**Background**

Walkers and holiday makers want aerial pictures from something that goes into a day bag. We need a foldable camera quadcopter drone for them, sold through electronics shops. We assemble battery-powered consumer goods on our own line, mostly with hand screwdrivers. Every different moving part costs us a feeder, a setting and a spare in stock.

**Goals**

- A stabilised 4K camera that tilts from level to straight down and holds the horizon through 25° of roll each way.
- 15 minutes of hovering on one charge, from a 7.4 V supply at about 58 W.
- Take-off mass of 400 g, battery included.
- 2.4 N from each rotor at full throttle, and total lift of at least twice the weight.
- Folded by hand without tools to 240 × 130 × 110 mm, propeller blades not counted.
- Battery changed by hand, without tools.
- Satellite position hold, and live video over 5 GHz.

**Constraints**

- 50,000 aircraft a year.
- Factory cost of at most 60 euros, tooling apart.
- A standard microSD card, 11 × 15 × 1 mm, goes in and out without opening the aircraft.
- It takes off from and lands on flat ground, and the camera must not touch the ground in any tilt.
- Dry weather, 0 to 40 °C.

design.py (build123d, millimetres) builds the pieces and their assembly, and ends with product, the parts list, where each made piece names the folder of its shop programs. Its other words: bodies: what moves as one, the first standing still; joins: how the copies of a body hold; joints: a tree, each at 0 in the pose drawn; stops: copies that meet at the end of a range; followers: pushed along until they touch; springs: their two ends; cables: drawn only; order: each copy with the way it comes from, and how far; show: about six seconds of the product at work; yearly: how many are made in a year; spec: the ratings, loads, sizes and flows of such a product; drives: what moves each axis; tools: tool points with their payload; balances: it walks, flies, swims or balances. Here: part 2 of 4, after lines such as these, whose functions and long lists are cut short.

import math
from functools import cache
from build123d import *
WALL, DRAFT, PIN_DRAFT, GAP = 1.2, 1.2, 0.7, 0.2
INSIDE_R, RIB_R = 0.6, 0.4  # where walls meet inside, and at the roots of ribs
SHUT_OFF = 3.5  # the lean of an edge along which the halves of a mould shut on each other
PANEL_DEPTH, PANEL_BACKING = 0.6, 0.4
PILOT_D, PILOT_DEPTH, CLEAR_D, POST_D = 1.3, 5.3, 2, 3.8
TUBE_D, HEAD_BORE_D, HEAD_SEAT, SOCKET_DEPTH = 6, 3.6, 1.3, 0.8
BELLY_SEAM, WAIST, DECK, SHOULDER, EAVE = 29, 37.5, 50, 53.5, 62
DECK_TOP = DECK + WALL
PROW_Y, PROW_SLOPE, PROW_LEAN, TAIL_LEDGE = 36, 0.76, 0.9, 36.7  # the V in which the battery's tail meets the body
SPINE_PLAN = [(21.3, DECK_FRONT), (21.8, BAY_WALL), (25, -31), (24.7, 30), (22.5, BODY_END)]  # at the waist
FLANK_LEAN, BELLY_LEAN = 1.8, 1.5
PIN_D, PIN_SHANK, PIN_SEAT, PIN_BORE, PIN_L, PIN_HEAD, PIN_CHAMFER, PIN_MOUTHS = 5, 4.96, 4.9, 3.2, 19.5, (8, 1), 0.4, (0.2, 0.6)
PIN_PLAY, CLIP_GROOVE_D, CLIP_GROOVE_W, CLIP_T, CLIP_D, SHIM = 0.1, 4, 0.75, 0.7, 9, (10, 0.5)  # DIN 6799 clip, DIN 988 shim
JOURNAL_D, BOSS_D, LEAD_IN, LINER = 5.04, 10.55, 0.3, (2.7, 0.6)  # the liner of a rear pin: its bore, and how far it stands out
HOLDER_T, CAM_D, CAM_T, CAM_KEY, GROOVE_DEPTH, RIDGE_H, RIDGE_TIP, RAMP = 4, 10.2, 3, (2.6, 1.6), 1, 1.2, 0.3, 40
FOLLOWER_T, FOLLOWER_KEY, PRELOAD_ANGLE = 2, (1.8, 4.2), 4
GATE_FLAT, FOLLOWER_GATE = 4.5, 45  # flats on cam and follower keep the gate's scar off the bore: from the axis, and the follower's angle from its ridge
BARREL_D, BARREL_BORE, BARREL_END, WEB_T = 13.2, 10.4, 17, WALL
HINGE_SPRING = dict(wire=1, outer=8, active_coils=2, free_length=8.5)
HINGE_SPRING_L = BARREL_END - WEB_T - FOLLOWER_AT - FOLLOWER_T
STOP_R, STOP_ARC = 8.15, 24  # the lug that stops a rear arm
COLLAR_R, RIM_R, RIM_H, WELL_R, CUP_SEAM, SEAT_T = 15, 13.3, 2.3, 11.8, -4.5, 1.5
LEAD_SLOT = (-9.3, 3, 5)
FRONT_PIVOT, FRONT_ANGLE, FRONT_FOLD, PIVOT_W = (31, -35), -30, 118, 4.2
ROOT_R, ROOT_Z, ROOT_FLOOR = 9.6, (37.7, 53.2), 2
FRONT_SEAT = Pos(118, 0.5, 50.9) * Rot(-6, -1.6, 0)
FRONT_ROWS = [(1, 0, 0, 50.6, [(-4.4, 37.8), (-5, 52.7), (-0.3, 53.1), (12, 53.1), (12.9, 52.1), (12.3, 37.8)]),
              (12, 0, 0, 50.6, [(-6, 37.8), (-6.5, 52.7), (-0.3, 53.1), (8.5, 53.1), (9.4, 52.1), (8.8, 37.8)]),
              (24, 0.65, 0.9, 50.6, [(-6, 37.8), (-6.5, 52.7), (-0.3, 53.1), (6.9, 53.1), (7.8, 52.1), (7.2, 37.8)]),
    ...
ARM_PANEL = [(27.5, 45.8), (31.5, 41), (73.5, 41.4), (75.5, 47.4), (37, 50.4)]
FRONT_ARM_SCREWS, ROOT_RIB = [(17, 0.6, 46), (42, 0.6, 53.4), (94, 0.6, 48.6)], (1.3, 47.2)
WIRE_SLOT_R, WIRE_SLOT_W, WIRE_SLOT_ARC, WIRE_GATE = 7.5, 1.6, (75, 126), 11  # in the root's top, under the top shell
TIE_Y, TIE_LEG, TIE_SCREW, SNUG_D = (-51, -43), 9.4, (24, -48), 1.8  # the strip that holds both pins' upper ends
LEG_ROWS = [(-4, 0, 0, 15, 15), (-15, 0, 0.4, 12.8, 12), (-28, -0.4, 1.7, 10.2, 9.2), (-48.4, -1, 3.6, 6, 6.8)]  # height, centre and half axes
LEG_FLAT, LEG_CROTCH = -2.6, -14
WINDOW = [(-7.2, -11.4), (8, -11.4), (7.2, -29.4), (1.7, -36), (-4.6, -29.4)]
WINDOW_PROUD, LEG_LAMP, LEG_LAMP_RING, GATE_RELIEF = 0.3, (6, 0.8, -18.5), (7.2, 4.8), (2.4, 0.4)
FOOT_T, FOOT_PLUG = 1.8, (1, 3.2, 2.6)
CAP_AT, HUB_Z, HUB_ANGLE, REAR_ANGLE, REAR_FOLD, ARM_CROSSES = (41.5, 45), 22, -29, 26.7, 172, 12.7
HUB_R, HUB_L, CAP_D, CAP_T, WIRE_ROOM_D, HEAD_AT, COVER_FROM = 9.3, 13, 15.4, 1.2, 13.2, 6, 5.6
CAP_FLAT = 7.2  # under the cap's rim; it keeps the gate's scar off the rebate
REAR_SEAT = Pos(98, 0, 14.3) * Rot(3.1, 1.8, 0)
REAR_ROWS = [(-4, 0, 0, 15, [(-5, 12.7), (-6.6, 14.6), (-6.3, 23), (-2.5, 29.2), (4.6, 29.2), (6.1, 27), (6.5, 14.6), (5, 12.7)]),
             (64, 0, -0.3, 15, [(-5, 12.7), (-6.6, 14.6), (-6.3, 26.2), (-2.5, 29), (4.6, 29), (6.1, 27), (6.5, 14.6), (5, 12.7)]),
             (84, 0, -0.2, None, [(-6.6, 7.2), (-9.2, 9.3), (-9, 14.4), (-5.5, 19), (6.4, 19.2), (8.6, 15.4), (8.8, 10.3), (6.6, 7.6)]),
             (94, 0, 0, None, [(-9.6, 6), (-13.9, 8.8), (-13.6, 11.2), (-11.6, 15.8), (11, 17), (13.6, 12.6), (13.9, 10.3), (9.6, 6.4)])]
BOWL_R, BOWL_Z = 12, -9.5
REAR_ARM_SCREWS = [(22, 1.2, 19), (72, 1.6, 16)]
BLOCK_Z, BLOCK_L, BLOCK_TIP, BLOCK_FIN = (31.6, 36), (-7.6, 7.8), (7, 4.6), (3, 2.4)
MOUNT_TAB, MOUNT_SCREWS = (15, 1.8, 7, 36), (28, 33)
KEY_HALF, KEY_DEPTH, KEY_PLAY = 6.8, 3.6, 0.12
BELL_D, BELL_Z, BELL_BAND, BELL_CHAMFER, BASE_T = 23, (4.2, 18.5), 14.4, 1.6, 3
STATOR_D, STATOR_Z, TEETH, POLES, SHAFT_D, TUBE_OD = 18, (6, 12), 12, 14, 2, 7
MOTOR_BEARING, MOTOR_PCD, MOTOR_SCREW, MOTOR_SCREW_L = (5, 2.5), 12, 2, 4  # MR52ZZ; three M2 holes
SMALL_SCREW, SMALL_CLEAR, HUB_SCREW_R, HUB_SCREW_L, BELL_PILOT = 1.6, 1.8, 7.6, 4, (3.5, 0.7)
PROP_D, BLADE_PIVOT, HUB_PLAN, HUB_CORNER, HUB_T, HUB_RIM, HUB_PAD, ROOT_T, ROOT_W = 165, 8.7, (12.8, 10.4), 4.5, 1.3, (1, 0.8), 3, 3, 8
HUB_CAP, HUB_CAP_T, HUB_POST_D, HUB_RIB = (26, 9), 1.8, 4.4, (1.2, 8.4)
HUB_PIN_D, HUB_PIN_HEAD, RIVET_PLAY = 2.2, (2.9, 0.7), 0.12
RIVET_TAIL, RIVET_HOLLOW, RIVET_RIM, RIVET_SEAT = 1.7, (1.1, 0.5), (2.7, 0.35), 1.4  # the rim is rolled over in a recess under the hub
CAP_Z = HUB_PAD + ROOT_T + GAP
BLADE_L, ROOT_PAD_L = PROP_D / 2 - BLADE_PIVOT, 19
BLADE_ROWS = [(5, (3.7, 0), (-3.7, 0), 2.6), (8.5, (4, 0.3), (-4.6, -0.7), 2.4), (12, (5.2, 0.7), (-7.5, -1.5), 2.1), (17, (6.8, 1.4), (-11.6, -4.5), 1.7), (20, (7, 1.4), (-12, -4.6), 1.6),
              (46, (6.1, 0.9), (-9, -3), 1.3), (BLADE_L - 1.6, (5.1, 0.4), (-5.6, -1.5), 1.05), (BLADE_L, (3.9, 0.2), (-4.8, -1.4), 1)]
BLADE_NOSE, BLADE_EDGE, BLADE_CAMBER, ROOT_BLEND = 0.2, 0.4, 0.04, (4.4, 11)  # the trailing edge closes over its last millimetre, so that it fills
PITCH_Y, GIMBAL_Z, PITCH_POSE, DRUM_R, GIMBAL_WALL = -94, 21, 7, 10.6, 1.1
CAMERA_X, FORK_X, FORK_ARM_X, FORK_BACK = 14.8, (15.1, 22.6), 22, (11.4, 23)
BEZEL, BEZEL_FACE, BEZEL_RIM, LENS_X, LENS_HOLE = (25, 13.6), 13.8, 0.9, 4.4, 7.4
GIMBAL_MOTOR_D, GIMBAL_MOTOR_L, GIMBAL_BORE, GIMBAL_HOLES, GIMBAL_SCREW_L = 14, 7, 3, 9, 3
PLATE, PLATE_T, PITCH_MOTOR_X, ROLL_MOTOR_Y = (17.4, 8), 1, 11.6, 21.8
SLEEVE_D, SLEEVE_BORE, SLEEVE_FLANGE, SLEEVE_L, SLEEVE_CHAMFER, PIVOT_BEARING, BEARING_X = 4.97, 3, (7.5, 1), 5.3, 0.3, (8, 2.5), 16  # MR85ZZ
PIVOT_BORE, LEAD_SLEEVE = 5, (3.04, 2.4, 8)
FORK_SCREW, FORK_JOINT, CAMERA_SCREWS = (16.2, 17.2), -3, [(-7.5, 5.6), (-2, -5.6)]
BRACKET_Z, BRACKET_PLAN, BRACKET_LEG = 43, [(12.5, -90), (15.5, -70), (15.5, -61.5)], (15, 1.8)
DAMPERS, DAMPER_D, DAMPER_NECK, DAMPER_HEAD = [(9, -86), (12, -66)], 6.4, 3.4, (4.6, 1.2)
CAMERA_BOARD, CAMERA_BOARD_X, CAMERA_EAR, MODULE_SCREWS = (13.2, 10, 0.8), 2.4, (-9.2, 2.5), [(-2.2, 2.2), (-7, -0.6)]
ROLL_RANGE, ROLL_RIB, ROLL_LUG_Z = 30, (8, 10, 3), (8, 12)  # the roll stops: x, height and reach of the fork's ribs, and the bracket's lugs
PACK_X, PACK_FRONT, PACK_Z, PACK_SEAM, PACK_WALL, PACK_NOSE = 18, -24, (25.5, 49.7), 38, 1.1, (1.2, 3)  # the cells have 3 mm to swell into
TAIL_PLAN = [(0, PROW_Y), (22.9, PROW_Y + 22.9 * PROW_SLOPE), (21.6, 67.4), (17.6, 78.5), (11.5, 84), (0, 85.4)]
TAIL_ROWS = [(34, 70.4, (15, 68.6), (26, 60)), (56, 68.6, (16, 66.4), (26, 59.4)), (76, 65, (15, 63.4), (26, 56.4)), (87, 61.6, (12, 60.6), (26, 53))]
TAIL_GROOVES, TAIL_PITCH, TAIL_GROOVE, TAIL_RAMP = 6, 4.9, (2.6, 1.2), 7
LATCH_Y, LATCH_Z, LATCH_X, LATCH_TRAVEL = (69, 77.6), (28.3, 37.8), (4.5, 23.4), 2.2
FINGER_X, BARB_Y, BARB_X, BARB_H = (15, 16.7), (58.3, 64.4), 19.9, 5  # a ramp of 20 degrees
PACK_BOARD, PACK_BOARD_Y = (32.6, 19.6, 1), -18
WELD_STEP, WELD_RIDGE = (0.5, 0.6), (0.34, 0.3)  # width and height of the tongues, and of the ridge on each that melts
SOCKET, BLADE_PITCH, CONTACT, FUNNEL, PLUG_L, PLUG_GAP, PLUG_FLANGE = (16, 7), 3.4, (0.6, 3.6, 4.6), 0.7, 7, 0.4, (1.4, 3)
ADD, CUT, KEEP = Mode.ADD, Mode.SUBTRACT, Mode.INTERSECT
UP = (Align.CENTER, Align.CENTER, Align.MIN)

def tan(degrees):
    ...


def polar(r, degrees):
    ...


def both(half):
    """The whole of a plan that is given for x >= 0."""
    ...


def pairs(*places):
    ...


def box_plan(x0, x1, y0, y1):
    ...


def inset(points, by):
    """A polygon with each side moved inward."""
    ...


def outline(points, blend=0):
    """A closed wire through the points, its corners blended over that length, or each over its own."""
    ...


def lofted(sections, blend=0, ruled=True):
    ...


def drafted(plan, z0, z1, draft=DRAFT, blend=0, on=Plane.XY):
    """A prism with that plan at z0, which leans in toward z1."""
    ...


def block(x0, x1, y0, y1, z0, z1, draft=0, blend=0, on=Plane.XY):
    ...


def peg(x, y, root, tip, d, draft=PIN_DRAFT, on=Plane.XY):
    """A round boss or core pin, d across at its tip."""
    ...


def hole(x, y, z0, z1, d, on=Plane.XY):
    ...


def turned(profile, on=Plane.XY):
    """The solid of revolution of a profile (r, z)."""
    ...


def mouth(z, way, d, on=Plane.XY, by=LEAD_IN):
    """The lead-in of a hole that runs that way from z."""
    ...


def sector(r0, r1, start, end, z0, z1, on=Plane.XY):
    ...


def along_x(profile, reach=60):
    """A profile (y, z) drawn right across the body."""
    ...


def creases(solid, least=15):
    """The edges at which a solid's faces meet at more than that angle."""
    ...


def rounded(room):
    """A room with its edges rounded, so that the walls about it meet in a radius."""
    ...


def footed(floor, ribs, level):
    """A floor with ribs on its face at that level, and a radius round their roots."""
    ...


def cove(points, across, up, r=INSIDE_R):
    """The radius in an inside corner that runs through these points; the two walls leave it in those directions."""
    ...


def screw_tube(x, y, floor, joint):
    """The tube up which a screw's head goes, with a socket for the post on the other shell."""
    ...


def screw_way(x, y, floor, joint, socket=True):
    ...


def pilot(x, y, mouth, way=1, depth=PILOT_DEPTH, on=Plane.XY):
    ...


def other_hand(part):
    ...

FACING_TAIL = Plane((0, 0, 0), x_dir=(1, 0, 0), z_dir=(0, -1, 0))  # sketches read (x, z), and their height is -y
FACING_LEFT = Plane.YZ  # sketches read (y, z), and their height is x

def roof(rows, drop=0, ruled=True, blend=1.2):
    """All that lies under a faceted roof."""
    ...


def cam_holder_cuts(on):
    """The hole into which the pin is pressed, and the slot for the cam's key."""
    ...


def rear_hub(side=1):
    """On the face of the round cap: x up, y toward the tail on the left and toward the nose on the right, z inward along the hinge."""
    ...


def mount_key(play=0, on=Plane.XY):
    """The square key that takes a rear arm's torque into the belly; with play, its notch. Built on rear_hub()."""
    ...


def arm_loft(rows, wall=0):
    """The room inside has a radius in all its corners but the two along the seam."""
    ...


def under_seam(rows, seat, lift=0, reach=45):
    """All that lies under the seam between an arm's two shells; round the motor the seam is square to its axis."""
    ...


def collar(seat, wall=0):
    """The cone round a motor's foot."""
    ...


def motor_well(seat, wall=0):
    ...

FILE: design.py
def motor_holes(seat):
    """Three screws on the motor's pitch circle, the end of its shaft, and its leads."""
    on, (u, length, width) = Plane(seat), LEAD_SLOT
    cuts = [hole(*polar(MOTOR_PCD / 2, a), -SEAT_T - 0.5, 0.5, MOTOR_SCREW + 0.3, on) for a in (0, 120, 240)]
    return [*cuts, hole(0, 0, -SEAT_T - 0.5, 0.5, 5, on), block(u - length / 2, u + length / 2, -width / 2, width / 2, -SEAT_T - 0.5, 0.5, 0, 1, on)]


def barrel_bore(on, start):
    """The bore for cam, follower and spring, with two pointed keys; z as for the hinge set, and the barrel begins at start."""
    (width, inner), web, tip = FOLLOWER_KEY, BARREL_END - WEB_T, HOLDER_T + CAM_T + GAP
    with BuildPart() as bore:
        add(peg(0, 0, HOLDER_T - 4, web, BARREL_BORE - 0.1, on=on))
        fillet(creases(bore.part).sort_by(Axis(on.origin, on.z_dir))[-1], RIB_R)
        add(mouth(start, 1, BARREL_BORE - 0.1 + 2 * (web - start) * tan(PIN_DRAFT), on))
        for side in (1, -1):
            steps = ((BARREL_END, 0), (tip + 0.7, (BARREL_END - tip) * tan(PIN_DRAFT)), (tip, 0.55))
            add(lofted([[on.from_local_coords((x, side * y, z)) for x, y in inset(box_plan(-width / 2, width / 2, inner, 7), less)] for z, less in steps]), mode=CUT)
        add([hole(0, 0, HOLDER_T, BARREL_END + 0.5, JOURNAL_D, on), mouth(web, 1, JOURNAL_D, on)])
    return bore.part


@cache
def leg_body(wall=0):
    on = Plane(FRONT_SEAT)
    last = len(LEG_ROWS) - 1
    with BuildPart() as leg:
        for k, (z, u, w, a, b) in enumerate(LEG_ROWS):
            with BuildSketch(on.offset(z + max(wall, 0) * (k == last))):
                with Locations((u, w)):
                    Ellipse(a - wall * 1.03, b - wall * 1.03)
        loft()
        add(block(-20, LEG_FLAT + wall, -20, 20, -60, LEG_CROTCH + wall, on=on), mode=CUT)
        if wall == WALL:
            fillet(creases(leg.part).filter_by(lambda edge: on.to_local_coords(edge.center()).Z < LEG_CROTCH), INSIDE_R)
    return leg.part


@cache
def front_arm_body(wall=0):
    low, high = ROOT_Z[0] + ROOT_FLOOR * wall / WALL, ROOT_Z[1] - wall
    r = ROOT_R - wall
    with BuildPart() as body:
        add(arm_loft(FRONT_ROWS, wall))
        if wall:
            add(block(-5, 11, -20, 20, 30, low), mode=CUT)
        add(turned([(0, low), (r - 0.25, low), (r, high - 0.5), (r - 0.4, high), (0, high)], Plane((0, PIVOT_W, 0))))
        add(collar(FRONT_SEAT, wall))
        add(leg_body(wall))
        add(motor_well(FRONT_SEAT, wall), mode=CUT)
    return body.part


def window_prism(grow=0, reach=30):
    on = Plane(FRONT_SEAT * FACING_LEFT.location)
    return drafted(inset(WINDOW, 0.7 - grow), 4, reach, -4, 0.6, on)


def gate_relief(reach=30):
    """A nick in the top of the window's opening clears the scar of the window's gate."""
    (wide, high), w, top = GATE_RELIEF, LEG_LAMP[1], WINDOW[0][1]
    return drafted(inset(box_plan(w - wide / 2, w + wide / 2, top - 3, top + high), 0.7), 4, reach, -4, 0, Plane(FRONT_SEAT * FACING_LEFT.location))


def arm_panel(reach=30):
    """The sunken panel in a front arm's leading face."""
    (low, _), (high, z) = FRONT_ROWS[3][4][:2]
    face = Plane((0, high - 0.03, z - 1), x_dir=(1, 0, 0), z_dir=(0, -1, (high - low) / (z - ROOT_Z[0])))
    return drafted([(u, h - z + 1) for u, h in ARM_PANEL], -PANEL_DEPTH, reach, -1, 0.8, face)


def wire_slot():
    """A front arm's wires rise through this slot, whose edges are broken, and loop free under the top shell. They are laid in by its gate, plugs and all.."""
    (start, end), on, top = WIRE_SLOT_ARC, Plane((0, PIVOT_W, 0)), ROOT_Z[1]
    inner, outer = WIRE_SLOT_R - WIRE_SLOT_W / 2, WIRE_SLOT_R + WIRE_SLOT_W / 2
    profile = [(inner, top - 2), (outer, top - 2), (outer, top - 0.4), (outer + 0.4, top + 0.1), (inner - 0.5, top + 0.1), (inner, top - 0.4)]
    face = Face(outline([on.from_local_coords((*polar(r, start), z)) for r, z in profile]))
    return [Solid.revolve(face, end + WIRE_GATE / 2 - start, Axis(on.origin, on.z_dir)), sector(inner + 0.1, ROOT_R + 1, end, end + WIRE_GATE, FRONT_ROWS[0][3] - 1, top + 0.1, on)]


@cache
def make_front_arm_left():
    hinge = Plane((0, PIVOT_W, ROOT_Z[1] - BARREL_END))
    with BuildPart() as arm:
        add(front_arm_body())
        add(front_arm_body(WALL), mode=CUT)
        add(under_seam(FRONT_ROWS, FRONT_SEAT), mode=CUT)
        web, ceiling = ROOT_Z[1] - WALL, FRONT_ROWS[1][4][2][1] - WALL
        add(footed(hole(0, PIVOT_W, web, web + WALL / 2, 2 * ROOT_R - WALL), [peg(0, PIVOT_W, ROOT_Z[1] - WALL / 2 - 0.1, ROOT_Z[0], BARREL_D - 0.25)], web))
        (thick, edge), (u, w, _) = ROOT_RIB, FRONT_ARM_SCREWS[1]
        add(block(4, u - 3.6, w - thick / 2 - 0.2, w + thick / 2 + 0.2, 66, edge, PIN_DRAFT) & front_arm_body(WALL / 2))  # carries the arm's step
        add([cove([(at, w + way * thick / 2, ceiling) for at in (5.5, FRONT_ROWS[2][0])], (0, way, 0), (0, 0, -1), RIB_R) for way in (1, -1)])
        add([barrel_bore(hinge, ROOT_Z[0] - hinge.origin.Z), *wire_slot()], mode=CUT)
        for u, w, joint in FRONT_ARM_SCREWS:
            add(peg(u, w, 70, joint, POST_D) & front_arm_body(WALL / 2))
            add(pilot(u, w, joint), mode=CUT)
        add(motor_holes(FRONT_SEAT), mode=CUT)
    return arm.part


@cache
def make_front_leg_left():
    seat = Plane(FRONT_SEAT)
    with BuildPart() as leg:
        add(front_arm_body())
        add(front_arm_body(WALL), mode=CUT)
        ends, thick, floor = (26, 77), WALL / 2 + PANEL_BACKING, FRONT_ROWS[3][4][0][1] + WALL
        add(lofted([[(u, w, z) for u, w in box_plan(*ends, outer, outer + thick)] for z, outer in ((38.4, -5.35), (51.4, -5.8))]))
        add(cove([(u, thick - 5.37, floor) for u in ends], (0, 1, 0), (0, 0, 1)))
        for u, w, joint in FRONT_ARM_SCREWS:
            add(screw_tube(u, w, 30, joint) & front_arm_body(WALL / 2))
        add(under_seam(FRONT_ROWS, FRONT_SEAT), mode=KEEP)
        for u, w, joint in FRONT_ARM_SCREWS:
            add(screw_way(u, w, 30, joint), mode=CUT)
        add(hole(0, PIVOT_W, 30, 45, BARREL_D + 0.1), mode=CUT)
        add([mouth(ROOT_Z[0] + ROOT_FLOOR, -1, BARREL_D + 0.1, Plane((0, PIVOT_W, 0))), window_prism(), gate_relief(), arm_panel()], mode=CUT)
        add(hole(FOOT_PLUG[0], LEG_ROWS[-1][2], LEG_ROWS[-1][0] - 1, LEG_ROWS[-1][0] + 2, FOOT_PLUG[1], seat), mode=CUT)
    return leg.part


@cache
def make_leg_window_left():
    """Tinted; the lamp board is glued on the ring behind it."""
    on, (u, w, z) = Plane(FRONT_SEAT * FACING_LEFT.location), LEG_LAMP
    with BuildPart() as window:
        add(leg_body(-WINDOW_PROUD))
        add(leg_body(1), mode=CUT)
        add(window_prism(-0.1), mode=KEEP)
        add((peg(w, z, 16, u, LEG_LAMP_RING[0], on=on) - peg(w, z, u - 1, 17, LEG_LAMP_RING[1], on=on)) & leg_body(0.4))
    with BuildPart() as upright:
        add(window.part.transform_shape(Plane(FRONT_SEAT).forward_transform))
    return upright.part


def make_foot():
    _, u, _, a, b = LEG_ROWS[-1]
    at, d, length = FOOT_PLUG
    with BuildPart() as foot:
        with BuildSketch(Plane.XY.offset(-FOOT_T)):
            with Locations((u, 0)):
                Ellipse(a - 0.2, b - 0.2)
            with Locations((LEG_FLAT + 0.1 - 5, 0)):
                Rectangle(10, 20, mode=CUT)
        extrude(amount=FOOT_T)
        chamfer(foot.edges().group_by(Axis.Z)[0], 0.5)
        add(turned([(0, 0), (d / 2 - 0.03, 0), (d / 2 - 0.06, length - 0.6), (d / 2 - 0.4, length), (0, length)], Plane((at, 0, 0))))
    return foot.part


def make_front_arm_right():
    return other_hand(make_front_arm_left())


def make_front_leg_right():
    return other_hand(make_front_leg_left())


def make_leg_window_right():
    return other_hand(make_leg_window_left())


def hub_in_arm():
    """rear_hub(), as the rear arm sees it."""
    way = HUB_ANGLE - REAR_ANGLE
    return Plane((*polar(ARM_CROSSES, way), HUB_Z), x_dir=(0, 0, 1), z_dir=(*polar(-1, way), 0))


@cache
def rear_arm_body(wall=0):
    """The arm without its hub."""
    hub, r = hub_in_arm(), COLLAR_R - wall
    with BuildPart() as body:
        add(arm_loft(REAR_ROWS, wall))
        upright = Plane(hub.location * FACING_LEFT.location)  # sketches read (across, along) the hub, and their height is up
        add(block(COVER_FROM if wall else 3, 120, -120, HUB_L - wall - 0.05, -20, 20, DRAFT if wall else 0, on=upright), mode=KEEP)
        if wall:
            add([block(-20, HUB_R, t0, t1, -20, 20, -DRAFT, on=upright) for t0, t1 in ((-20, CAP_T + 0.8), (HEAD_AT + 0.2, 20))], mode=CUT)
        add(collar(REAR_SEAT, wall))
        bowl = turned([(0, BOWL_Z + wall), (BOWL_R - wall / 2, BOWL_Z + wall), (r - 0.8, BOWL_Z + 2 + wall / 2), (r, CUP_SEAM + 0.5), (0, CUP_SEAM + 0.5)], Plane(REAR_SEAT))
        add(bowl.fillet(WALL, creases(bowl).sort_by(SortBy.RADIUS)[:2]) if wall == WALL else bowl)
        add(motor_well(REAR_SEAT, wall), mode=CUT)
    return body.part


def hub_outer_cuts(reach=3):
    """The rebate for the cap, and the room in which the wires turn into the pin."""
    lead_in = [(PIN_SEAT / 2 + LEAD_IN, HEAD_AT), (PIN_SEAT / 2 - 0.1, HEAD_AT + LEAD_IN + 0.1), (0, HEAD_AT + LEAD_IN + 0.1)]
    return turned([(0, -reach), (CAP_D / 2, -reach), (CAP_D / 2, CAP_T), (WIRE_ROOM_D / 2, CAP_T), (WIRE_ROOM_D / 2 - 0.1, HEAD_AT), *lead_in], hub_in_arm())


def hub_inner_cuts(reach=1):
    """The sleeve that runs on the mount's barrel, the track for its stop, and the cam's seat."""
    hub = hub_in_arm()
    floor = HEAD_AT + HOLDER_T
    return [hole(0, 0, floor, HUB_L + reach, BARREL_D + GAP, hub), sector(5, STOP_R + 0.15, -REAR_FOLD - STOP_ARC / 2 - 0.2, STOP_ARC / 2 + 0.2, floor, HUB_L + reach, hub),
            *cam_holder_cuts(hub.offset(HEAD_AT))]


@cache
def make_rear_arm_left():
    with BuildPart() as arm:
        add(rear_arm_body())
        add(under_seam(REAR_ROWS, REAR_SEAT), mode=CUT)
        add(turned([(0, 0), (HUB_R - 0.6, 0), (HUB_R, 0.6), (HUB_R, HUB_L), (0, HUB_L)], hub_in_arm()))
        add(rear_arm_body(WALL), mode=CUT)
        for u, w, joint in REAR_ARM_SCREWS:
            add(peg(u, w, 35, joint, POST_D) & rear_arm_body(WALL / 2))
            add(pilot(u, w, joint), mode=CUT)
        add([hub_outer_cuts(), *hub_inner_cuts(), *motor_holes(REAR_SEAT)], mode=CUT)
    return arm.part


@cache
def make_rear_cover_left():
    with BuildPart() as cover:
        add(rear_arm_body())
        add(rear_arm_body(WALL), mode=CUT)
        add(under_seam(REAR_ROWS, REAR_SEAT), mode=KEEP)
        add(block(-30, 30, -30, COVER_FROM + 0.5, -30, 30, on=hub_in_arm()), mode=CUT)
        for u, w, joint in REAR_ARM_SCREWS:
            add(screw_tube(u, w, 5, joint) & rear_arm_body(WALL / 2))
            add(screw_way(u, w, 5, joint), mode=CUT)
    return cover.part


def rear_flank():
    """The body's flank, in the coordinates of rear_hub(): x toward the tail, y up, z outward."""
    (xa, ya), (xb, yb) = SPINE_PLAN[-2:]
    flank = Plane((xa + 0.15, ya, WAIST), x_dir=(xb - xa, yb - ya, 0), z_dir=Vector(yb - ya, xa - xb, 0).normalized() - Vector(0, 0, tan(BELLY_LEAN)))
    return Plane(rear_hub().inverse() * flank.location)


def outside_flank(inward=0):
    return block(-60, 100, -80, 50, -inward, 80, on=rear_flank())


@cache
def mount_fairing(wall=0):
    """The round shoulder behind the hub, and the block over it."""
    face, (low, high), (front, back), (tip, corner) = HUB_L + GAP + wall, [z - HUB_Z for z in BLOCK_Z], BLOCK_L, BLOCK_TIP
    with BuildPart() as body:
        add(block(low + wall, high - wall, front + wall, back - wall, 30, tip + wall, PIN_DRAFT))
        add(drafted(inset([(front - 5, HUB_L + 4), (corner, tip), (20, tip - 1), (20, 40), (front - 5, 40)], wall), -20, 20, 0, on=FACING_LEFT), mode=KEEP)
        add(block(0, high - wall - 0.3, front + wall + 0.3, back - wall - 0.3, 30, face, PIN_DRAFT))
        add(peg(0, 0, 30, face, 2 * (HUB_R - wall)))
    return body.part


@cache
def make_rear_mount_left():
    """Built on rear_hub(): the barrel holds spring and follower, the key lies in the belly's notch, and the tab is screwed down behind it."""
    start, end, (z, thick, width, reach) = HEAD_AT + HOLDER_T + GAP, HEAD_AT + BARREL_END, MOUNT_TAB
    r = BARREL_D / 2
    with BuildPart() as mount:
        add(mount_fairing())
        add(mount_fairing(WALL) & block(KEY_HALF + 0.3, 30, -20, 20, 0, 40, -PIN_DRAFT), mode=CUT)
        (high, wide), top, edge = BLOCK_FIN, BLOCK_Z[1] - HUB_Z - 0.7, BLOCK_L[0] + 0.5  # the fin on the block's front corner
        add(drafted([(top, edge), (top, edge + wide + 0.7), (top + high + 0.7, edge + 1.2), (top + high + 0.7, edge + 0.3)], 30, HUB_L + GAP + 0.2, PIN_DRAFT))
        add(outside_flank(), mode=KEEP)
        add(mount_key() & outside_flank(KEY_DEPTH))
        add([peg(0, 0, 40, end, SHIM[0] + 0.4), block(0, KEY_HALF + 1, -CLIP_D / 2 - GAP, CLIP_D / 2 + GAP, end, 40, -PIN_DRAFT)], mode=CUT)  # room for shim and clip
        add(turned([(0, start), (r - 0.4, start), (r - 0.04, start + 0.4), (r, HUB_L + 1), (r - 0.12, end), (0, end)]))
        add(sector(6, STOP_R, -STOP_ARC / 2, STOP_ARC / 2, start + 0.1, HUB_L + 1))
        add(block(z - HUB_Z - 1, z - HUB_Z + thick + 0.2, -width / 2, width / 2, HUB_L + 1, reach, PIN_DRAFT) & block(z - HUB_Z, 0, -width, width, 0, 2 * reach))
        add(barrel_bore(Plane(Pos(0, 0, HEAD_AT) * Rot(0, 0, -PRELOAD_ANGLE)), start - HEAD_AT), mode=CUT)
        add([hole(0, t, -10, -4, CLEAR_D, FACING_LEFT) for t in MOUNT_SCREWS], mode=CUT)
    return mount.part


def make_rear_arm_right():
    return other_hand(make_rear_arm_left())


def make_rear_cover_right():
    return other_hand(make_rear_cover_left())


def make_rear_mount_right():
    return other_hand(make_rear_mount_left())


def make_hub_cap():
    """Closes a rear hub; built from its outer face inward."""
    r, spigot = CAP_D / 2 - 0.15, WIRE_ROOM_D / 2 - 0.06
    with BuildPart() as cap:
        add(turned([(0, -0.2), (r - 0.5, -0.2), (r, 0.3), (r, CAP_T), (spigot, CAP_T), (spigot, CAP_T + 0.7), (spigot - 0.3, CAP_T + 1), (spigot - 1, CAP_T + 1), (spigot - 1.1, 1), (0, 1)]))
        add(block(-CAP_D, -CAP_FLAT, -CAP_D, CAP_D, -1, CAP_T), mode=CUT)
    return cap.part


# ---------------------------------------------------------------- the hinge set


def vee(tip_z, height, angle=0):
    """The follower's ridge, or a groove of the cam, right across."""
    half = RIDGE_TIP / 2
    spread = half + height / tan(RAMP)
    return drafted([(-half, tip_z), (half, tip_z), (spread, tip_z + height), (-spread, tip_z + height)], -7, 7, 0, on=Plane(Rot(0, 0, angle) * FACING_LEFT.location))


def gate_flats(angle):
    """One takes the gate; its twin lets the piece go in either way round."""
    return [block(GATE_FLAT, CAM_D, -CAM_D / 2, CAM_D / 2, -RIDGE_H, CAM_T + 1, on=Plane(Rot(0, 0, angle + turn))) for turn in (0, 180)]


def detent_cam(grooves):
    width, depth = CAM_KEY
    with BuildPart() as cam:
        Cylinder(CAM_D / 2, CAM_T, align=UP)
        add(along_x(both([(width / 2, 0), (width / 2, LEAD_IN - depth), (width / 2 - LEAD_IN, -depth)]), CAM_D / 2) & hole(0, 0, -depth, 0, CAM_D - 0.4))
        add([*[vee(CAM_T - GROOVE_DEPTH, RIDGE_H, angle) for angle in grooves], *gate_flats(90)], mode=CUT)
        Hole((PIN_D + PIN_PLAY) / 2)
    return cam.part


def make_front_cam():
    """Its grooves lie just beyond each end of the fold, so that the ridge presses the arm against its stop."""
    half = 90 - FRONT_FOLD / 2 - PRELOAD_ANGLE
    return detent_cam((half, -half))


def make_rear_cam():
    return detent_cam((0,))


def make_follower():
    width, inner = FOLLOWER_KEY
    with BuildPart() as follower:
        add(vee(-RIDGE_H, RIDGE_H))
        Cylinder(CAM_D / 2 - 0.05, 2 * RIDGE_H, mode=KEEP)
        Cylinder(CAM_D / 2 - 0.05, FOLLOWER_T, align=UP)
        with Locations((0, inner + 0.9), (0, -inner - 0.9)):
            Box(width + 0.05, 2, 3 * FOLLOWER_T, mode=CUT)
        chamfer(follower.faces().sort_by(Axis.Z)[-1].edges(), LEAD_IN)
        add(gate_flats(FOLLOWER_GATE), mode=CUT)
        Hole((PIN_D + GAP) / 2)
    return follower.part


def make_hinge_pin():
    """Hollow, for the rear motors' wires."""
    r, (head, thick), groove = PIN_SHANK / 2, PIN_HEAD, BARREL_END + SHIM[1]
    with BuildPart() as pin:
        with BuildSketch(Plane.XZ):
            Polygon((0, -thick), (head / 2, -thick), (head / 2, 0), (r, 0), (r, groove), (CLIP_GROOVE_D / 2, groove), (CLIP_GROOVE_D / 2, groove + CLIP_GROOVE_W),
                    (r, groove + CLIP_GROOVE_W), (r, PIN_L - PIN_CHAMFER), (r - PIN_CHAMFER, PIN_L), (0, PIN_L), align=None)
        revolve(axis=Axis.Z)
        Hole(PIN_BORE / 2)
        add([mouth(PIN_L, -1, PIN_BORE, by=PIN_MOUTHS[0]), mouth(-thick, 1, PIN_BORE, by=PIN_MOUTHS[1])], mode=CUT)
    return pin.part


def make_pin_liner():
    """Keeps a rear motor's wires off the steel. It is pushed in after them."""
    (bore, proud), r, flare, top = LINER, PIN_BORE / 2 + 0.05, PIN_MOUTHS[1], -PIN_HEAD[1]
    with BuildPart() as liner:
        add(turned([(bore / 2, PIN_L + proud), (r, PIN_L + proud), (r, top + flare), (r + flare + 0.2, top - 0.2), (r + flare, top - 0.4), (bore / 2, top + flare - 0.15)]))
    return liner.part


def tie_outline():
    """Its corners, each with its radius."""
    (x, y), (front, back), half = FRONT_PIVOT, TIE_Y, TIE_LEG / 2
    corners = [(x + half, front, 6), (x + half, y + half, half - 0.2), (x - half, y + half, half - 0.2), (x - half, back, 3)]
    return [*corners, *[(-a, b, r) for a, b, r in reversed(corners)]]


def tie_holes():
    return [*pairs((*FRONT_PIVOT, JOURNAL_D)), *pairs((*TIE_SCREW, SNUG_D))]


def make_hinge_tie():
    """Holds the upper ends of both front pins, so that thrust and landings reach the frame as a push and a pull. It is also their shim."""
    with BuildPart() as tie:
        with BuildSketch() as plan:
            Polygon(*[corner[:2] for corner in tie_outline()], align=None)
            for x, y, r in tie_outline():
                fillet(plan.vertices().sort_by_distance((x, y))[0], r)
            for x, y, d in tie_holes():
                with Locations((x, y)):
                    Circle(d / 2, mode=CUT)
        extrude(amount=SHIM[1])
    return tie.part


def coil(spring, length):
    with BuildPart() as tube:
        Cylinder(spring["outer"] / 2, length, align=UP)
        Hole(spring["outer"] / 2 - spring["wire"])
    return tube.part


def make_hinge_spring():
    return coil(HINGE_SPRING, HINGE_SPRING_L)


def ring(outer, inner, height):
    with BuildPart() as part:
        Cylinder(outer / 2, height, align=UP)
        Hole(inner / 2)
    return part.part


def make_shim():
    return ring(SHIM[0], PIN_D, SHIM[1])


def make_clip():
    with BuildPart() as clip:
        add(ring(CLIP_D, CLIP_GROOVE_D, CLIP_T))
        with Locations((-CLIP_D / 2, 0)):
            Box(CLIP_D, CLIP_GROOVE_D * 0.84, 3 * CLIP_T, mode=CUT)
    return clip.part


# ---------------------------------------------------------------- motors and propellers


def make_motor_base():
    with BuildPart() as base:
        r, rim = BELL_D / 2, BELL_Z[0] - 0.3
        add(turned([(0, 0), (r - 0.1, 0), (r + 0.25, RIB_R), (r + 0.5, RIM_H), (r - 0.4, rim), (r - 0.9, rim), (r - 0.9, BASE_T), (0, BASE_T)]))
        Cylinder(TUBE_OD / 2, STATOR_Z[1] + 1, align=UP)
        with PolarLocations(MOTOR_PCD / 2, 3):
            Hole(MOTOR_SCREW / 2)
        with PolarLocations(-LEAD_SLOT[0], 3, 60):
            Box(2.4, LEAD_SLOT[2], 3 * BASE_T, mode=CUT)  # air, and the leads
        Hole(MOTOR_BEARING[0] / 2 - 0.4)
        add([hole(0, 0, 0, 1 + MOTOR_BEARING[1], MOTOR_BEARING[0]), hole(0, 0, STATOR_Z[1] + 1 - MOTOR_BEARING[1], STATOR_Z[1] + 1, MOTOR_BEARING[0])], mode=CUT)
    return base.part


def make_motor_stator():
    """Twelve wound teeth."""
    low, high = STATOR_Z
    with BuildPart() as stator:
        with BuildSketch(Plane.XY.offset(low)):
            Circle(STATOR_D / 2)
            Circle(STATOR_D / 2 - 0.7, mode=CUT)
            with PolarLocations(STATOR_D / 2, TEETH, 180 / TEETH):
                Rectangle(2, 1, mode=CUT)
            Circle(TUBE_OD / 2 + 1.7)
            Circle(TUBE_OD / 2, mode=CUT)
        extrude(amount=high - low)
        with Locations((0, 0, (low + high) / 2)), PolarLocations(6.7, TEETH):
            Box(3.6, 2.4, high - low + 3)
    return stator.part


def make_motor_bearing():
    return ring(MOTOR_BEARING[0], SHAFT_D + 0.02, MOTOR_BEARING[1])


def make_motor_bell():
    """The aluminium top with its shaft; a clip under the lower bearing keeps it."""
    r, top, (spigot, high) = BELL_D / 2, BELL_Z[1], BELL_PILOT
    with BuildPart() as bell:
        add(turned([(0, 0.4), (1.8, 0.4), (1.8, 0.95), (SHAFT_D / 2, 0.95), (SHAFT_D / 2, STATOR_Z[1] + 1.05), (1.6, STATOR_Z[1] + 1.05), (2.6, top - 3), (r - 1.6, top - 3), (r - 1.6, BELL_BAND),
                    (r, BELL_BAND), (r, top - BELL_CHAMFER - 0.6), (r - BELL_CHAMFER + 0.4, top), (spigot / 2, top), (spigot / 2, top + high - LEAD_IN), (spigot / 2 - LEAD_IN, top + high), (0, top + high)]))
        add([hole(0, y, top - 4, top, SMALL_SCREW) for y in (HUB_SCREW_R, -HUB_SCREW_R)], mode=CUT)
        with Locations((0, 0, top)), PolarLocations(6.6, 4, 45):
            Cylinder(2, 8, mode=CUT)
    return bell.part


def make_motor_ring():
    """The steel flux ring with its fourteen magnets."""
    with BuildPart() as can:
        with BuildSketch(Plane.XY.offset(BELL_Z[0])):
            Circle(BELL_D / 2)
            Circle(BELL_D / 2 - 0.8, mode=CUT)
        extrude(amount=BELL_BAND - BELL_Z[0])
        with Locations((0, 0, sum(STATOR_Z) / 2)), PolarLocations(STATOR_D / 2 + 1.05, POLES):
            Box(1.6, 3.2, STATOR_Z[1] - STATOR_Z[0] + 1)
    return can.part

def make_prop_hub():
    (width, height), (a, b) = HUB_RIM, [size - HUB_CORNER - 0.1 for size in HUB_PLAN]
    with BuildPart() as hub:
        with BuildSketch():
            Ellipse(*HUB_PLAN)
        extrude(amount=HUB_T)
        with BuildSketch(Plane.XY.offset(HUB_T)) as rim:
            Polygon((a, 0), (0, b), (-a, 0), (0, -b))
            offset(amount=HUB_CORNER)
            offset(rim.sketch, amount=-width, mode=CUT)
        extrude(amount=height)
        with BuildSketch():
            SlotOverall(HUB_CAP[0] - 1, ROOT_W)
        extrude(amount=HUB_PAD)
        add(peg(0, 0, HUB_PAD, CAP_Z, HUB_POST_D, 1))
        add(block(-HUB_RIB[0] / 2, HUB_RIB[0] / 2, -HUB_RIB[1] / 2 + 0.3, HUB_RIB[1] / 2 - 0.3, HUB_PAD, CAP_Z, 1))
        for x in (BLADE_PIVOT, 0, -BLADE_PIVOT):  # the middle recess also centres the hub on the bell
            add([hole(x, 0, 0, RIVET_SEAT, BELL_PILOT[0] + 0.1), hole(x, 0, 0, HUB_PAD, RIVET_TAIL + RIVET_PLAY)], mode=CUT)
        add(peg(0, 0, CAP_Z, HUB_PAD, HUB_PIN_D + RIVET_PLAY), mode=CUT)
        with Locations((0, HUB_SCREW_R), (0, -HUB_SCREW_R)):
            Hole(SMALL_CLEAR / 2)
    return hub.part


def make_prop_cap():
    with BuildPart() as cap:
        with BuildSketch():
            SlotOverall(*HUB_CAP)
        extrude(amount=HUB_CAP_T)
        fillet(cap.edges().group_by(Axis.Z)[-1], 0.6)
        with Locations((0, 0, HUB_CAP_T), *pairs((BLADE_PIVOT, 0, HUB_CAP_T))):
            CounterBoreHole((HUB_PIN_D + RIVET_PLAY) / 2, (HUB_PIN_HEAD[0] + RIVET_PLAY) / 2, HUB_PIN_HEAD[1])
    return cap.part


def prop_pin_profile(rolled=True):
    """From the top of its head down; unrolled, as it leaves the header."""
    r, tail, (head, thick), (bore, depth), (rim, high) = HUB_PIN_D / 2, RIVET_TAIL / 2, HUB_PIN_HEAD, RIVET_HOLLOW, RIVET_RIM
    shoulder, seat = (z - CAP_Z - HUB_CAP_T for z in (HUB_PAD, RIVET_SEAT))
    end = seat - high * (1 if rolled else (rim**2 - bore**2) / (RIVET_TAIL**2 - bore**2))
    curl = [(tail, seat), (rim / 2, seat), (rim / 2, end)] if rolled else [(tail, end)]
    return [(0, 0), (head / 2 - 0.15, 0), (head / 2, -0.15), (head / 2, -thick), (r, -thick), (r, shoulder), (tail, shoulder), *curl, (bore / 2, end), (bore / 2, seat + depth), (0, seat + depth)]


def make_prop_pin(rolled=True):
    """A semi-tubular shoulder rivet. Its shoulder stands on the hub, and so gives the blade its end float."""
    with BuildPart() as pin:
        add(turned(prop_pin_profile(rolled)))
    return pin.part


def blade_line(x, lead, trail, thick, way):
    """A section's back (way 1), its face (-1) or its mean line (0), from the round nose to the thin trailing edge."""
    a, b = Vector(x, *lead), Vector(x, *trail)
    camber = max(0, min(BLADE_CAMBER * (a - b).length, 1.35 - thick / 2))
    steps = ((0, 0, BLADE_NOSE / 2), (0.01, 0.03, 0.55 * thick), (0.18, 1.3, 0.6 * thick), (0.55, 1.7, 0.4 * thick), (0.97, 0.12, 0.68), (1, 0, BLADE_EDGE / 2))
    return Edge.make_bezier(*[a + (b - a) * t + Vector(0, 0, camber * arch + way * half) for t, arch, half in steps])


def airfoil(*row):
    back, face = blade_line(*row, 1), blade_line(*row, -1)
    return Wire([back, Edge.make_line(back @ 1, face @ 1), face, Edge.make_line(face @ 0, back @ 0)])


def under_blade(reach=30):
    """All that lies under the blade's mean surface."""
    sections = []
    for x, a, b, thick in [(-reach, *BLADE_ROWS[0][1:]), *BLADE_ROWS, (BLADE_L + reach, *BLADE_ROWS[-1][1:])]:
        mean = [blade_line(x, a, b, thick, 0) @ t for t in (0.15, 0.35, 0.55, 0.8)]
        sections += [[(x, reach, -reach), (x, reach, a[1]), (x, a[0] - 0.15, a[1]), *mean, (x, b[0] + 0.1, b[1] + 0.02), (x, -reach, b[1] + 0.02), (x, -reach, -reach)]]
    return lofted(sections)


@cache
def make_blade_ccw():
    """Built round its pin, for a rotor that turns anticlockwise from above. A flat tongue runs out from the root and sinks into the back."""
    (start, end), w, t = ROOT_BLEND, ROOT_W / 2, ROOT_T / 2
    steps = [(start - 1, w - 0.1, w - 0.15, -t + 0.02, t - 0.02), (start + 1.6, w - 0.5, w - 0.8, 0.1 - t, t - 0.02), (end, 3.4, 2.6, -1.1, t - 0.02), (ROOT_PAD_L, 1, 0.6, 0, t - 0.2)]
    with BuildPart() as blade:
        add(Solid.make_loft([airfoil(*row) for row in BLADE_ROWS], ruled=True))
        with BuildSketch():
            Circle(w)
            Rectangle(start, ROOT_W, align=(Align.MIN, Align.CENTER))
        extrude(amount=t, both=True)
        add(lofted([[(x, y, z) for y, z in both([(narrow, low), (wide, (low + 0.3) / 4), (narrow, high)])] for x, wide, narrow, low, high in steps]))
        Hole((HUB_PIN_D + RIVET_PLAY) / 2)
    return blade.part


def make_blade_cw():
    return other_hand(make_blade_ccw())


# ---------------------------------------------------------------- gimbal. The camera looks along -y; camera and fork are built round the pitch axis


def parted(x0, x1, z0, z1, reach, on, draft=PIN_DRAFT):
    """A box that two half shells share: it has these sizes at y = +-reach, and is wider by the draft where they part."""
    plan = box_plan(x0, x1, z0, z1)
    return lofted([[on.from_local_coords((x, y, z)) for x, z in inset(plan, (abs(y) - reach) * tan(draft))] for y in (-reach, 0, reach)])


def plate_pocket(on, outside):
    """The room for a motor that ends on z = 0, for its plate above that, and for the plate's screw heads; the plate stands along y."""
    length, width = PLATE
    return [hole(0, 0, -outside, 1, GIMBAL_MOTOR_D + 0.6, on) & parted(-9, 9, -9, 0.02, 8, on), parted(-width / 2 - 0.03, width / 2 + 0.03, -0.01, PLATE_T + 0.01, length / 2 + 0.05, on),
            parted(-2.4, 2.4, PLATE_T / 2, PLATE_T + 1.4, GIMBAL_HOLES / 2 + 2, on)]


PITCH_ROTOR_END = Plane((PITCH_MOTOR_X, 0, 0), x_dir=(0, 0, 1), z_dir=(-1, 0, 0))
PITCH_STATOR_END = Plane((PITCH_MOTOR_X + GIMBAL_MOTOR_L, 0, 0), x_dir=(0, 1, 0), z_dir=(1, 0, 0))
ROLL_ROTOR_END = Plane((0, ROLL_MOTOR_Y, 0), x_dir=(1, 0, 0), z_dir=(0, -1, 0))


def stadium(size, z0, z1, draft):
    with BuildPart() as part:
        with BuildSketch(FACING_TAIL.offset(z0)):
            SlotOverall(*size)
        extrude(amount=z1 - z0, taper=draft)
    return part.part


def camera_seats():
    """Where the camera's halves close round the pitch motor and the pivot sleeve."""
    wall, (flange, thick) = GIMBAL_WALL - CAMERA_X, SLEEVE_FLANGE
    return [*plate_pocket(PITCH_ROTOR_END, 5), hole(0, 0, -CAMERA_X - 1, wall, SLEEVE_D, FACING_LEFT), hole(0, 0, wall, wall + thick, flange + GAP, FACING_LEFT)]


def fork_seats():
    """Where the fork's halves close round both motors and the bearing."""
    d, thick = PIVOT_BEARING
    return [*plate_pocket(PITCH_STATOR_END, PITCH_MOTOR_X + GIMBAL_MOTOR_L - FORK_X[0] + 1), *plate_pocket(ROLL_ROTOR_END, 3),
            hole(0, 0, -BEARING_X, -BEARING_X - thick, d, FACING_LEFT), hole(0, 0, -CAMERA_X, -BEARING_X - thick - 1.2, d - 1.1, FACING_LEFT)]


@cache
def camera_shell():
    w = GIMBAL_WALL
    left = PITCH_MOTOR_X - PLATE_T - 1.3
    with BuildPart() as shell:
        end = [(0, CAMERA_X + 0.1), (DRUM_R - 0.5, CAMERA_X + 0.1), (DRUM_R, CAMERA_X - 0.4)]
        add(turned([*[(r, -x) for r, x in end], *reversed(end)], FACING_LEFT))
        add(parted(0.2 - CAMERA_X, CAMERA_X - 0.2, -20, 20, 16, Plane.XY), mode=KEEP)
        add(stadium([s + 0.5 for s in BEZEL], 5, BEZEL_FACE, 1.6))
        add(stadium([s - 2 * BEZEL_RIM for s in BEZEL], BEZEL_FACE - 0.3, BEZEL_FACE + 1, 0), mode=CUT)
        inside = parted(w + 0.2 - CAMERA_X, left - 0.2, -20, 20, 16, Plane.XY)
        add([hole(0, 0, -20, 20, 2 * (DRUM_R - w), FACING_LEFT) & inside, stadium([s - 2 * w for s in BEZEL], 3, BEZEL_FACE - 0.3 - w, 1.6) & inside], mode=CUT)
        add(camera_seats(), mode=CUT)
        add(turned([(0, 10), (LENS_HOLE / 2, 10), (LENS_HOLE / 2, BEZEL_FACE - 1.1), (LENS_HOLE / 2 + 1, BEZEL_FACE - 0.2), (0, BEZEL_FACE - 0.2)], Plane(FACING_TAIL.location * Pos(LENS_X, 0))), mode=CUT)
    return shell.part


def in_drum():
    """The drum, to the middle of its wall."""
    return hole(0, 0, GIMBAL_WALL / 2 - CAMERA_X, CAMERA_X - GIMBAL_WALL / 2, 2 * DRUM_R - GIMBAL_WALL, FACING_LEFT)


def make_camera_front():
    with BuildPart() as front:
        add(camera_shell())
        add(block(-20, 20, 0, 20, -20, 20), mode=CUT)
        for x, z in CAMERA_SCREWS + MODULE_SCREWS:
            add(peg(x, z, 12.8, 0, POST_D, on=FACING_TAIL) & (in_drum() + stadium([s - GIMBAL_WALL for s in BEZEL], 3, BEZEL_FACE - 1, 1.6)))
            add(pilot(x, z, 0, on=FACING_TAIL), mode=CUT)
    return front.part


def make_camera_back():
    with BuildPart() as back:
        add(camera_shell())
        add(block(-20, 20, -20, 0, -20, 20), mode=CUT)
        for x, z in CAMERA_SCREWS:
            add(peg(x, z, -12, 0, TUBE_D - 0.4, on=FACING_TAIL) & in_drum())
            add([peg(x, z, -12, -HEAD_SEAT, HEAD_BORE_D, on=FACING_TAIL), hole(x, z, -2, 0, CLEAR_D, FACING_TAIL)], mode=CUT)
    return back.part


def fork_yoke(wall=0):
    """The U between the two round cheeks."""
    inner, (near, back) = FORK_X[0], FORK_BACK
    half = [(0, near + wall), (inner + wall, near + wall), (inner + wall, 0), (FORK_ARM_X - wall, 0), (FORK_ARM_X - wall, back - wall - 1.2), (FORK_ARM_X - wall - 1.2, back - wall), (0, back - wall)]
    plan, high = both(half[1:-1]), DRUM_R - wall - 0.05
    return lofted([[(*p, z) for p in inset(plan, abs(z) * tan(DRAFT))] for z in (-high, 0, high)])


def cheek_room(side):
    """Inside a round cheek."""
    inner, outer = FORK_X
    x0, x1 = sorted((side * (inner + GIMBAL_WALL - 0.25), side * (outer - GIMBAL_WALL + 0.25)))
    half = rounded(hole(0, 0, x0 - 1, x1 + 1, 2 * (DRUM_R - GIMBAL_WALL), FACING_LEFT) & block(x0, x1, -20, 20, -12, 12, DRAFT)).split(Plane.XY)
    return [half, half.mirror(Plane.XY)]


@cache
def fork_body(wall=0):
    inner, outer = FORK_X
    with BuildPart() as body:
        add(fork_yoke(wall))
        for side in (1, -1):
            r, edge = DRUM_R - wall, 0.5 * (not wall) + 0.2
            cheek = turned([(0, side * (inner - 1)), (r, side * (inner - 1)), (r, side * (outer - wall - edge)), (r - 2 * edge, side * (outer - wall + edge)), (0, side * (outer - wall + edge))], FACING_LEFT)
            add(cheek & parted(-20, 20, *sorted((side * (inner + wall + 0.25), side * (outer - wall - 0.25))), 12, FACING_LEFT, DRAFT))
    return body.part


@cache
def fork_shell():
    with BuildPart() as fork:
        add(fork_body())
        for room in [rounded(fork_yoke(GIMBAL_WALL)), *cheek_room(1), *cheek_room(-1)]:
            add(room, mode=CUT)
        for way in (1, -1):  # pockets for the ends of the two motor plates, and the bearing's cradle
            add(block(FORK_X[0] + 0.8, FORK_X[1], -5.2, 5.2, way * 11, way * 5.4, PIN_DRAFT) & fork_body(GIMBAL_WALL / 2))
            add(block(-5.4, 5.4, ROLL_MOTOR_Y - PLATE_T - 1, FORK_BACK[1] - 0.6, way * 9.6, way * 6, PIN_DRAFT))
            add(block(-BEARING_X - PIVOT_BEARING[1] - 0.9, -FORK_X[0] - 0.8, -5, 5, way * 11, 0, PIN_DRAFT) & fork_body(GIMBAL_WALL / 2))
        add(fork_seats(), mode=CUT)
    return fork.part


def make_fork_upper():
    with BuildPart() as upper:
        add(fork_shell())
        add(block(-30, 30, -30, 30, -30, 0), mode=CUT)
        for x, y in pairs(FORK_SCREW):
            add(peg(x, y, DRUM_R - 0.6, FORK_JOINT, POST_D))
            add(pilot(x, y, FORK_JOINT), mode=CUT)
        x, high, reach = ROLL_RIB
        for side in (1, -1):  # the roll stops
            add(block(*sorted((side * x, side * (x + 1.5))), FORK_BACK[1] - 0.8, FORK_BACK[1] + reach, 0, high, PIN_DRAFT))
    return upper.part


def make_fork_lower():
    with BuildPart() as lower:
        add(fork_shell())
        add(block(-30, 30, -30, 30, 0, 30), mode=CUT)
        for x, y in pairs(FORK_SCREW):
            add(screw_tube(x, y, 0.6 - DRUM_R, FORK_JOINT))
            add(screw_way(x, y, -12, FORK_JOINT), mode=CUT)
    return lower.part


def bracket_face():
    return PITCH_Y + ROLL_MOTOR_Y + GIMBAL_MOTOR_L


def bracket_holes():
    """For the roll motor's leads and its two screws."""
    face, holes = bracket_face(), ((0, GIMBAL_BORE + 1), (GIMBAL_HOLES / 2, SMALL_CLEAR), (-GIMBAL_HOLES / 2, SMALL_CLEAR))
    return [hole(0, GIMBAL_Z + z, -face + 1, -face - BRACKET_LEG[1] - 0.3, d, FACING_TAIL) for z, d in holes]


def roll_lug(side):
    """Stands where a rib of the fork lies when that has rolled to its end."""
    (x, _, reach), face = ROLL_RIB, bracket_face()
    flank = lambda z: (x + 0.06) / math.cos(math.radians(ROLL_RANGE)) - z * tan(ROLL_RANGE)
    low, high = ROLL_LUG_Z
    plan = [(side * a, GIMBAL_Z + z) for a, z in ((flank(low) - 1.6, low), (flank(low), low), (flank(high), high), (flank(high) - 1.6, high))]
    return drafted(plan, -face - 0.2, -PITCH_Y - FORK_BACK[1] - reach / 3, PIN_DRAFT, on=FACING_TAIL)


def make_gimbal_bracket():
    """Hangs on four dampers and carries the roll motor."""
    face, (width, thick), r = bracket_face(), BRACKET_LEG, BRACKET_LEG[0] / 2
    with BuildPart() as bracket:
        with BuildSketch(FACING_TAIL.offset(-face)):
            with Locations((0, GIMBAL_Z)):
                Circle(r - 0.3)
            Polygon((0.3 - r, GIMBAL_Z), (r - 0.3, GIMBAL_Z), (r + 0.3, BRACKET_Z), (-r - 0.3, BRACKET_Z), align=None)
        extrude(amount=-3)
        add(along_x([(face + thick, GIMBAL_Z - r), (face + 5, GIMBAL_Z - r), (face + 5, BRACKET_Z), (face + thick + 0.4, BRACKET_Z)]), mode=CUT)
        for x in (5.5, -5.5):
            add(lofted([[(a, b, z) for a, b in box_plan(x - half, x + half, face + 1, face + reach)] for z, half, reach in ((GIMBAL_Z + 5, 0.5, 1.9), (BRACKET_Z, 0.7, 3.6))]))
        with BuildSketch(Plane.XY.offset(BRACKET_Z)) as plan:
            Polygon(*both(BRACKET_PLAN), align=None)
            fillet(plan.vertices(), 2.5)
            with Locations(*pairs(*DAMPERS)):
                Circle(DAMPER_NECK / 2, mode=CUT)
            with Locations((0, -76)):
                RectangleRounded(13, 12, 3, mode=CUT)
        extrude(amount=WALL)
        add([roll_lug(1), roll_lug(-1)])
        add(bracket_holes(), mode=CUT)
    return bracket.part


def make_motor_plate():
    """Screwed on a gimbal motor, and bedded in epoxy in the pockets of two half shells, so that it has no backlash."""
    with BuildPart() as plate:
        with BuildSketch():
            RectangleRounded(PLATE[1], PLATE[0], 1)
            Circle(GIMBAL_BORE / 2, mode=CUT)
            with GridLocations(0, GIMBAL_HOLES, 1, 2):
                Circle(SMALL_CLEAR / 2, mode=CUT)
        extrude(amount=PLATE_T)
    return plate.part


def make_pivot_sleeve():
    """The camera's right pivot, hollow for its lead."""
    r, (flange, thick) = SLEEVE_D / 2, SLEEVE_FLANGE
    with BuildPart() as sleeve:
        add(turned([(0, -thick), (flange / 2, -thick), (flange / 2, 0), (r, 0), (r, SLEEVE_L - SLEEVE_CHAMFER), (r - SLEEVE_CHAMFER, SLEEVE_L), (0, SLEEVE_L)]))
        Hole(SLEEVE_BORE / 2)
    return sleeve.part


def make_bearing_inner():
    return ring(PIVOT_BORE + 1.2, PIVOT_BORE, PIVOT_BEARING[1])


def make_bearing_outer():
    return ring(PIVOT_BEARING[0], PIVOT_BORE + 1.3, PIVOT_BEARING[1])


def make_lead_sleeve():
    """Keeps the gimbal's leads off the metal of a hollow shaft. It is slit, and pushed in after them."""
    return ring(*LEAD_SLEEVE)


def make_gimbal_stator():
    r = GIMBAL_MOTOR_D / 2
    with BuildPart() as stator:
        add(turned([(2.05, 0), (r, 0), (r, 2.1), (r - 1.4, 2.1), (r - 1.4, 4.7), (2.05, 4.7)]))
        add([hole(0, y, 0, 2.6, SMALL_SCREW) for y in (GIMBAL_HOLES / 2, -GIMBAL_HOLES / 2)], mode=CUT)
    return stator.part


def make_gimbal_rotor():
    r, top = GIMBAL_MOTOR_D / 2, GIMBAL_MOTOR_L
    with BuildPart() as rotor:
        add(turned([(GIMBAL_BORE / 2, 0.3), (2, 0.3), (2, 4.75), (r - 1.2, 4.75), (r - 1.2, 2.3), (r, 2.3), (r, top), (GIMBAL_BORE / 2, top)]))
        add([hole(0, y, top - 3, top, SMALL_SCREW) for y in (GIMBAL_HOLES / 2, -GIMBAL_HOLES / 2)], mode=CUT)
    return rotor.part


def make_camera_module():
    """Sensor board, holder and M7 lens, in the camera's coordinates. The board is screwed to two posts; the lens touches nothing."""
    x, (width, height, thick), (ear, half), shoulder = CAMERA_BOARD_X, CAMERA_BOARD, CAMERA_EAR, BEZEL_FACE - 0.6 - GIMBAL_WALL
    with BuildPart() as module:
        add(block(x - 1, x + width / 2, -height / 2, height / 2, -thick, 0, on=FACING_TAIL))
        add(block(x - width / 2, x, -half, height / 2, -thick, 0, on=FACING_TAIL))
        add(block(ear, x, -half, half, -thick, 0, on=FACING_TAIL))
        add(block(LENS_X - 4.2, LENS_X + 4.2, -4.2, 4.2, 0, 5.5, on=FACING_TAIL))
        add(turned([(0, 5.5), (3.5, 5.5), (3.5, 10.6), (4.3, 10.6), (4.3, shoulder), (3.6, shoulder), (3.6, BEZEL_FACE - 0.9), (2.4, BEZEL_FACE - 0.9), (2, BEZEL_FACE - 1.3), (0, BEZEL_FACE - 1)],
                   Plane(FACING_TAIL.location * Pos(LENS_X, 0))))
        add([hole(a, z, -thick, 0, SNUG_D, FACING_TAIL) for a, z in MODULE_SCREWS], mode=CUT)
    return module.part


def make_damper():
    """Built on the bracket's underside."""
    neck, (head, thick), span = DAMPER_NECK / 2, DAMPER_HEAD, DECK_TOP - BRACKET_Z
    half = [(1, -thick), (head / 2 - 0.6, -thick), (head / 2, 0), (neck, 0), (neck, WALL), (DAMPER_D / 2 - 0.7, WALL), (DAMPER_D / 2, span / 2 - 1)]
    with BuildPart() as damper:
        add(turned([*half, *[(r, span - z) for r, z in reversed(half)]]))
    return damper.part


# ---------------------------------------------------------------- battery


@cache
def tail_body(wall=0):
    """The tall ribbed end of the battery."""
    plan = inset(both(TAIL_PLAN), wall)
    with BuildPart() as body:
        add(drafted(plan, PACK_SEAM - wall, 75, FLANK_LEAN, 1.5 * (wall < PACK_WALL)))
        add(roof(TAIL_ROWS, wall + TAIL_GROOVE[1] * wall / PACK_WALL, blend=2), mode=KEEP)
    return body.part


def pack_side(end):
    """The pack's left side from its nose, whose corner leads it between the frame's ribs."""
    across, along = PACK_NOSE
    return [(PACK_X - across, PACK_FRONT), (PACK_X, PACK_FRONT + along), (PACK_X, end)]


def pack_plan(wall=0, end=60):
    return inset(both(pack_side(end)), wall)


def latch_openings(z1):
    """Notches in the lower half for the latches' buttons and barbs."""
    cuts = []
    for side in (1, -1):
        cuts.append(block(*sorted((side * 15.8, side * 30)), LATCH_Y[0] - 0.05, LATCH_Y[1] + 0.05, LATCH_Z[0] - 0.1, z1, -SHUT_OFF))
        cuts.append(block(*sorted((side * 16.4, side * 24)), BARB_Y[0] - 0.2, BARB_Y[1] + 0.2, sum(LATCH_Z) / 2 - BARB_H / 2 - 0.2, z1, -SHUT_OFF))
    return cuts


def socket_window():
    width, height = SOCKET
    return parted(-width / 2 - 0.1, width / 2 + 0.1, -PACK_FRONT - 2, 1 - PACK_FRONT, height / 2 + 0.1, Plane(Pos(0, 0, PACK_SEAM) * FACING_TAIL.location), SHUT_OFF)


def weld_tongues(play=0):
    """They run along nose, sides, shoulders and tail. The ridge on each is drawn as moulded: it melts into the 0.1 gap over its tongue. With play, their rebates."""
    (width, height), (base, ridge) = WELD_STEP, WELD_RIDGE
    near, far, middle = PACK_WALL - width - play, PACK_WALL + 4 * play, PACK_WALL - width / 2
    top = [(far, height + 0.1), (near, height + 0.1)] if play else [(far, height), (middle + base / 2, height), (middle, height + ridge), (middle - base / 2, height), (near, height)]
    nose, _, shoulder = pack_side(PROW_Y + PACK_X * PROW_SLOPE)
    runs = [((SOCKET[0] / 2, PACK_FRONT), nose), ((PACK_X, PACK_BOARD_Y + 1), shoulder), (shoulder, TAIL_PLAN[1]), TAIL_PLAN[3:5], (TAIL_PLAN[4], (2, TAIL_PLAN[5][1] - 0.25))]
    tongues = []
    for start, end in [[Vector(*p, PACK_SEAM) for p in run] for run in runs]:
        along = (end - start).normalized()
        inward, short = Vector(0, 0, 1).cross(along), along * (1.5 - 3 * play)
        sections = [[p + inward * depth + Vector(0, 0, z) for depth, z in [(near, -0.1), (far, -0.1), *top]] for p in (start + short, end - short)]
        tongues += [lofted([[(side * p.X, p.Y, p.Z) for p in section] for section in sections]) for side in (1, -1)]
    return tongues
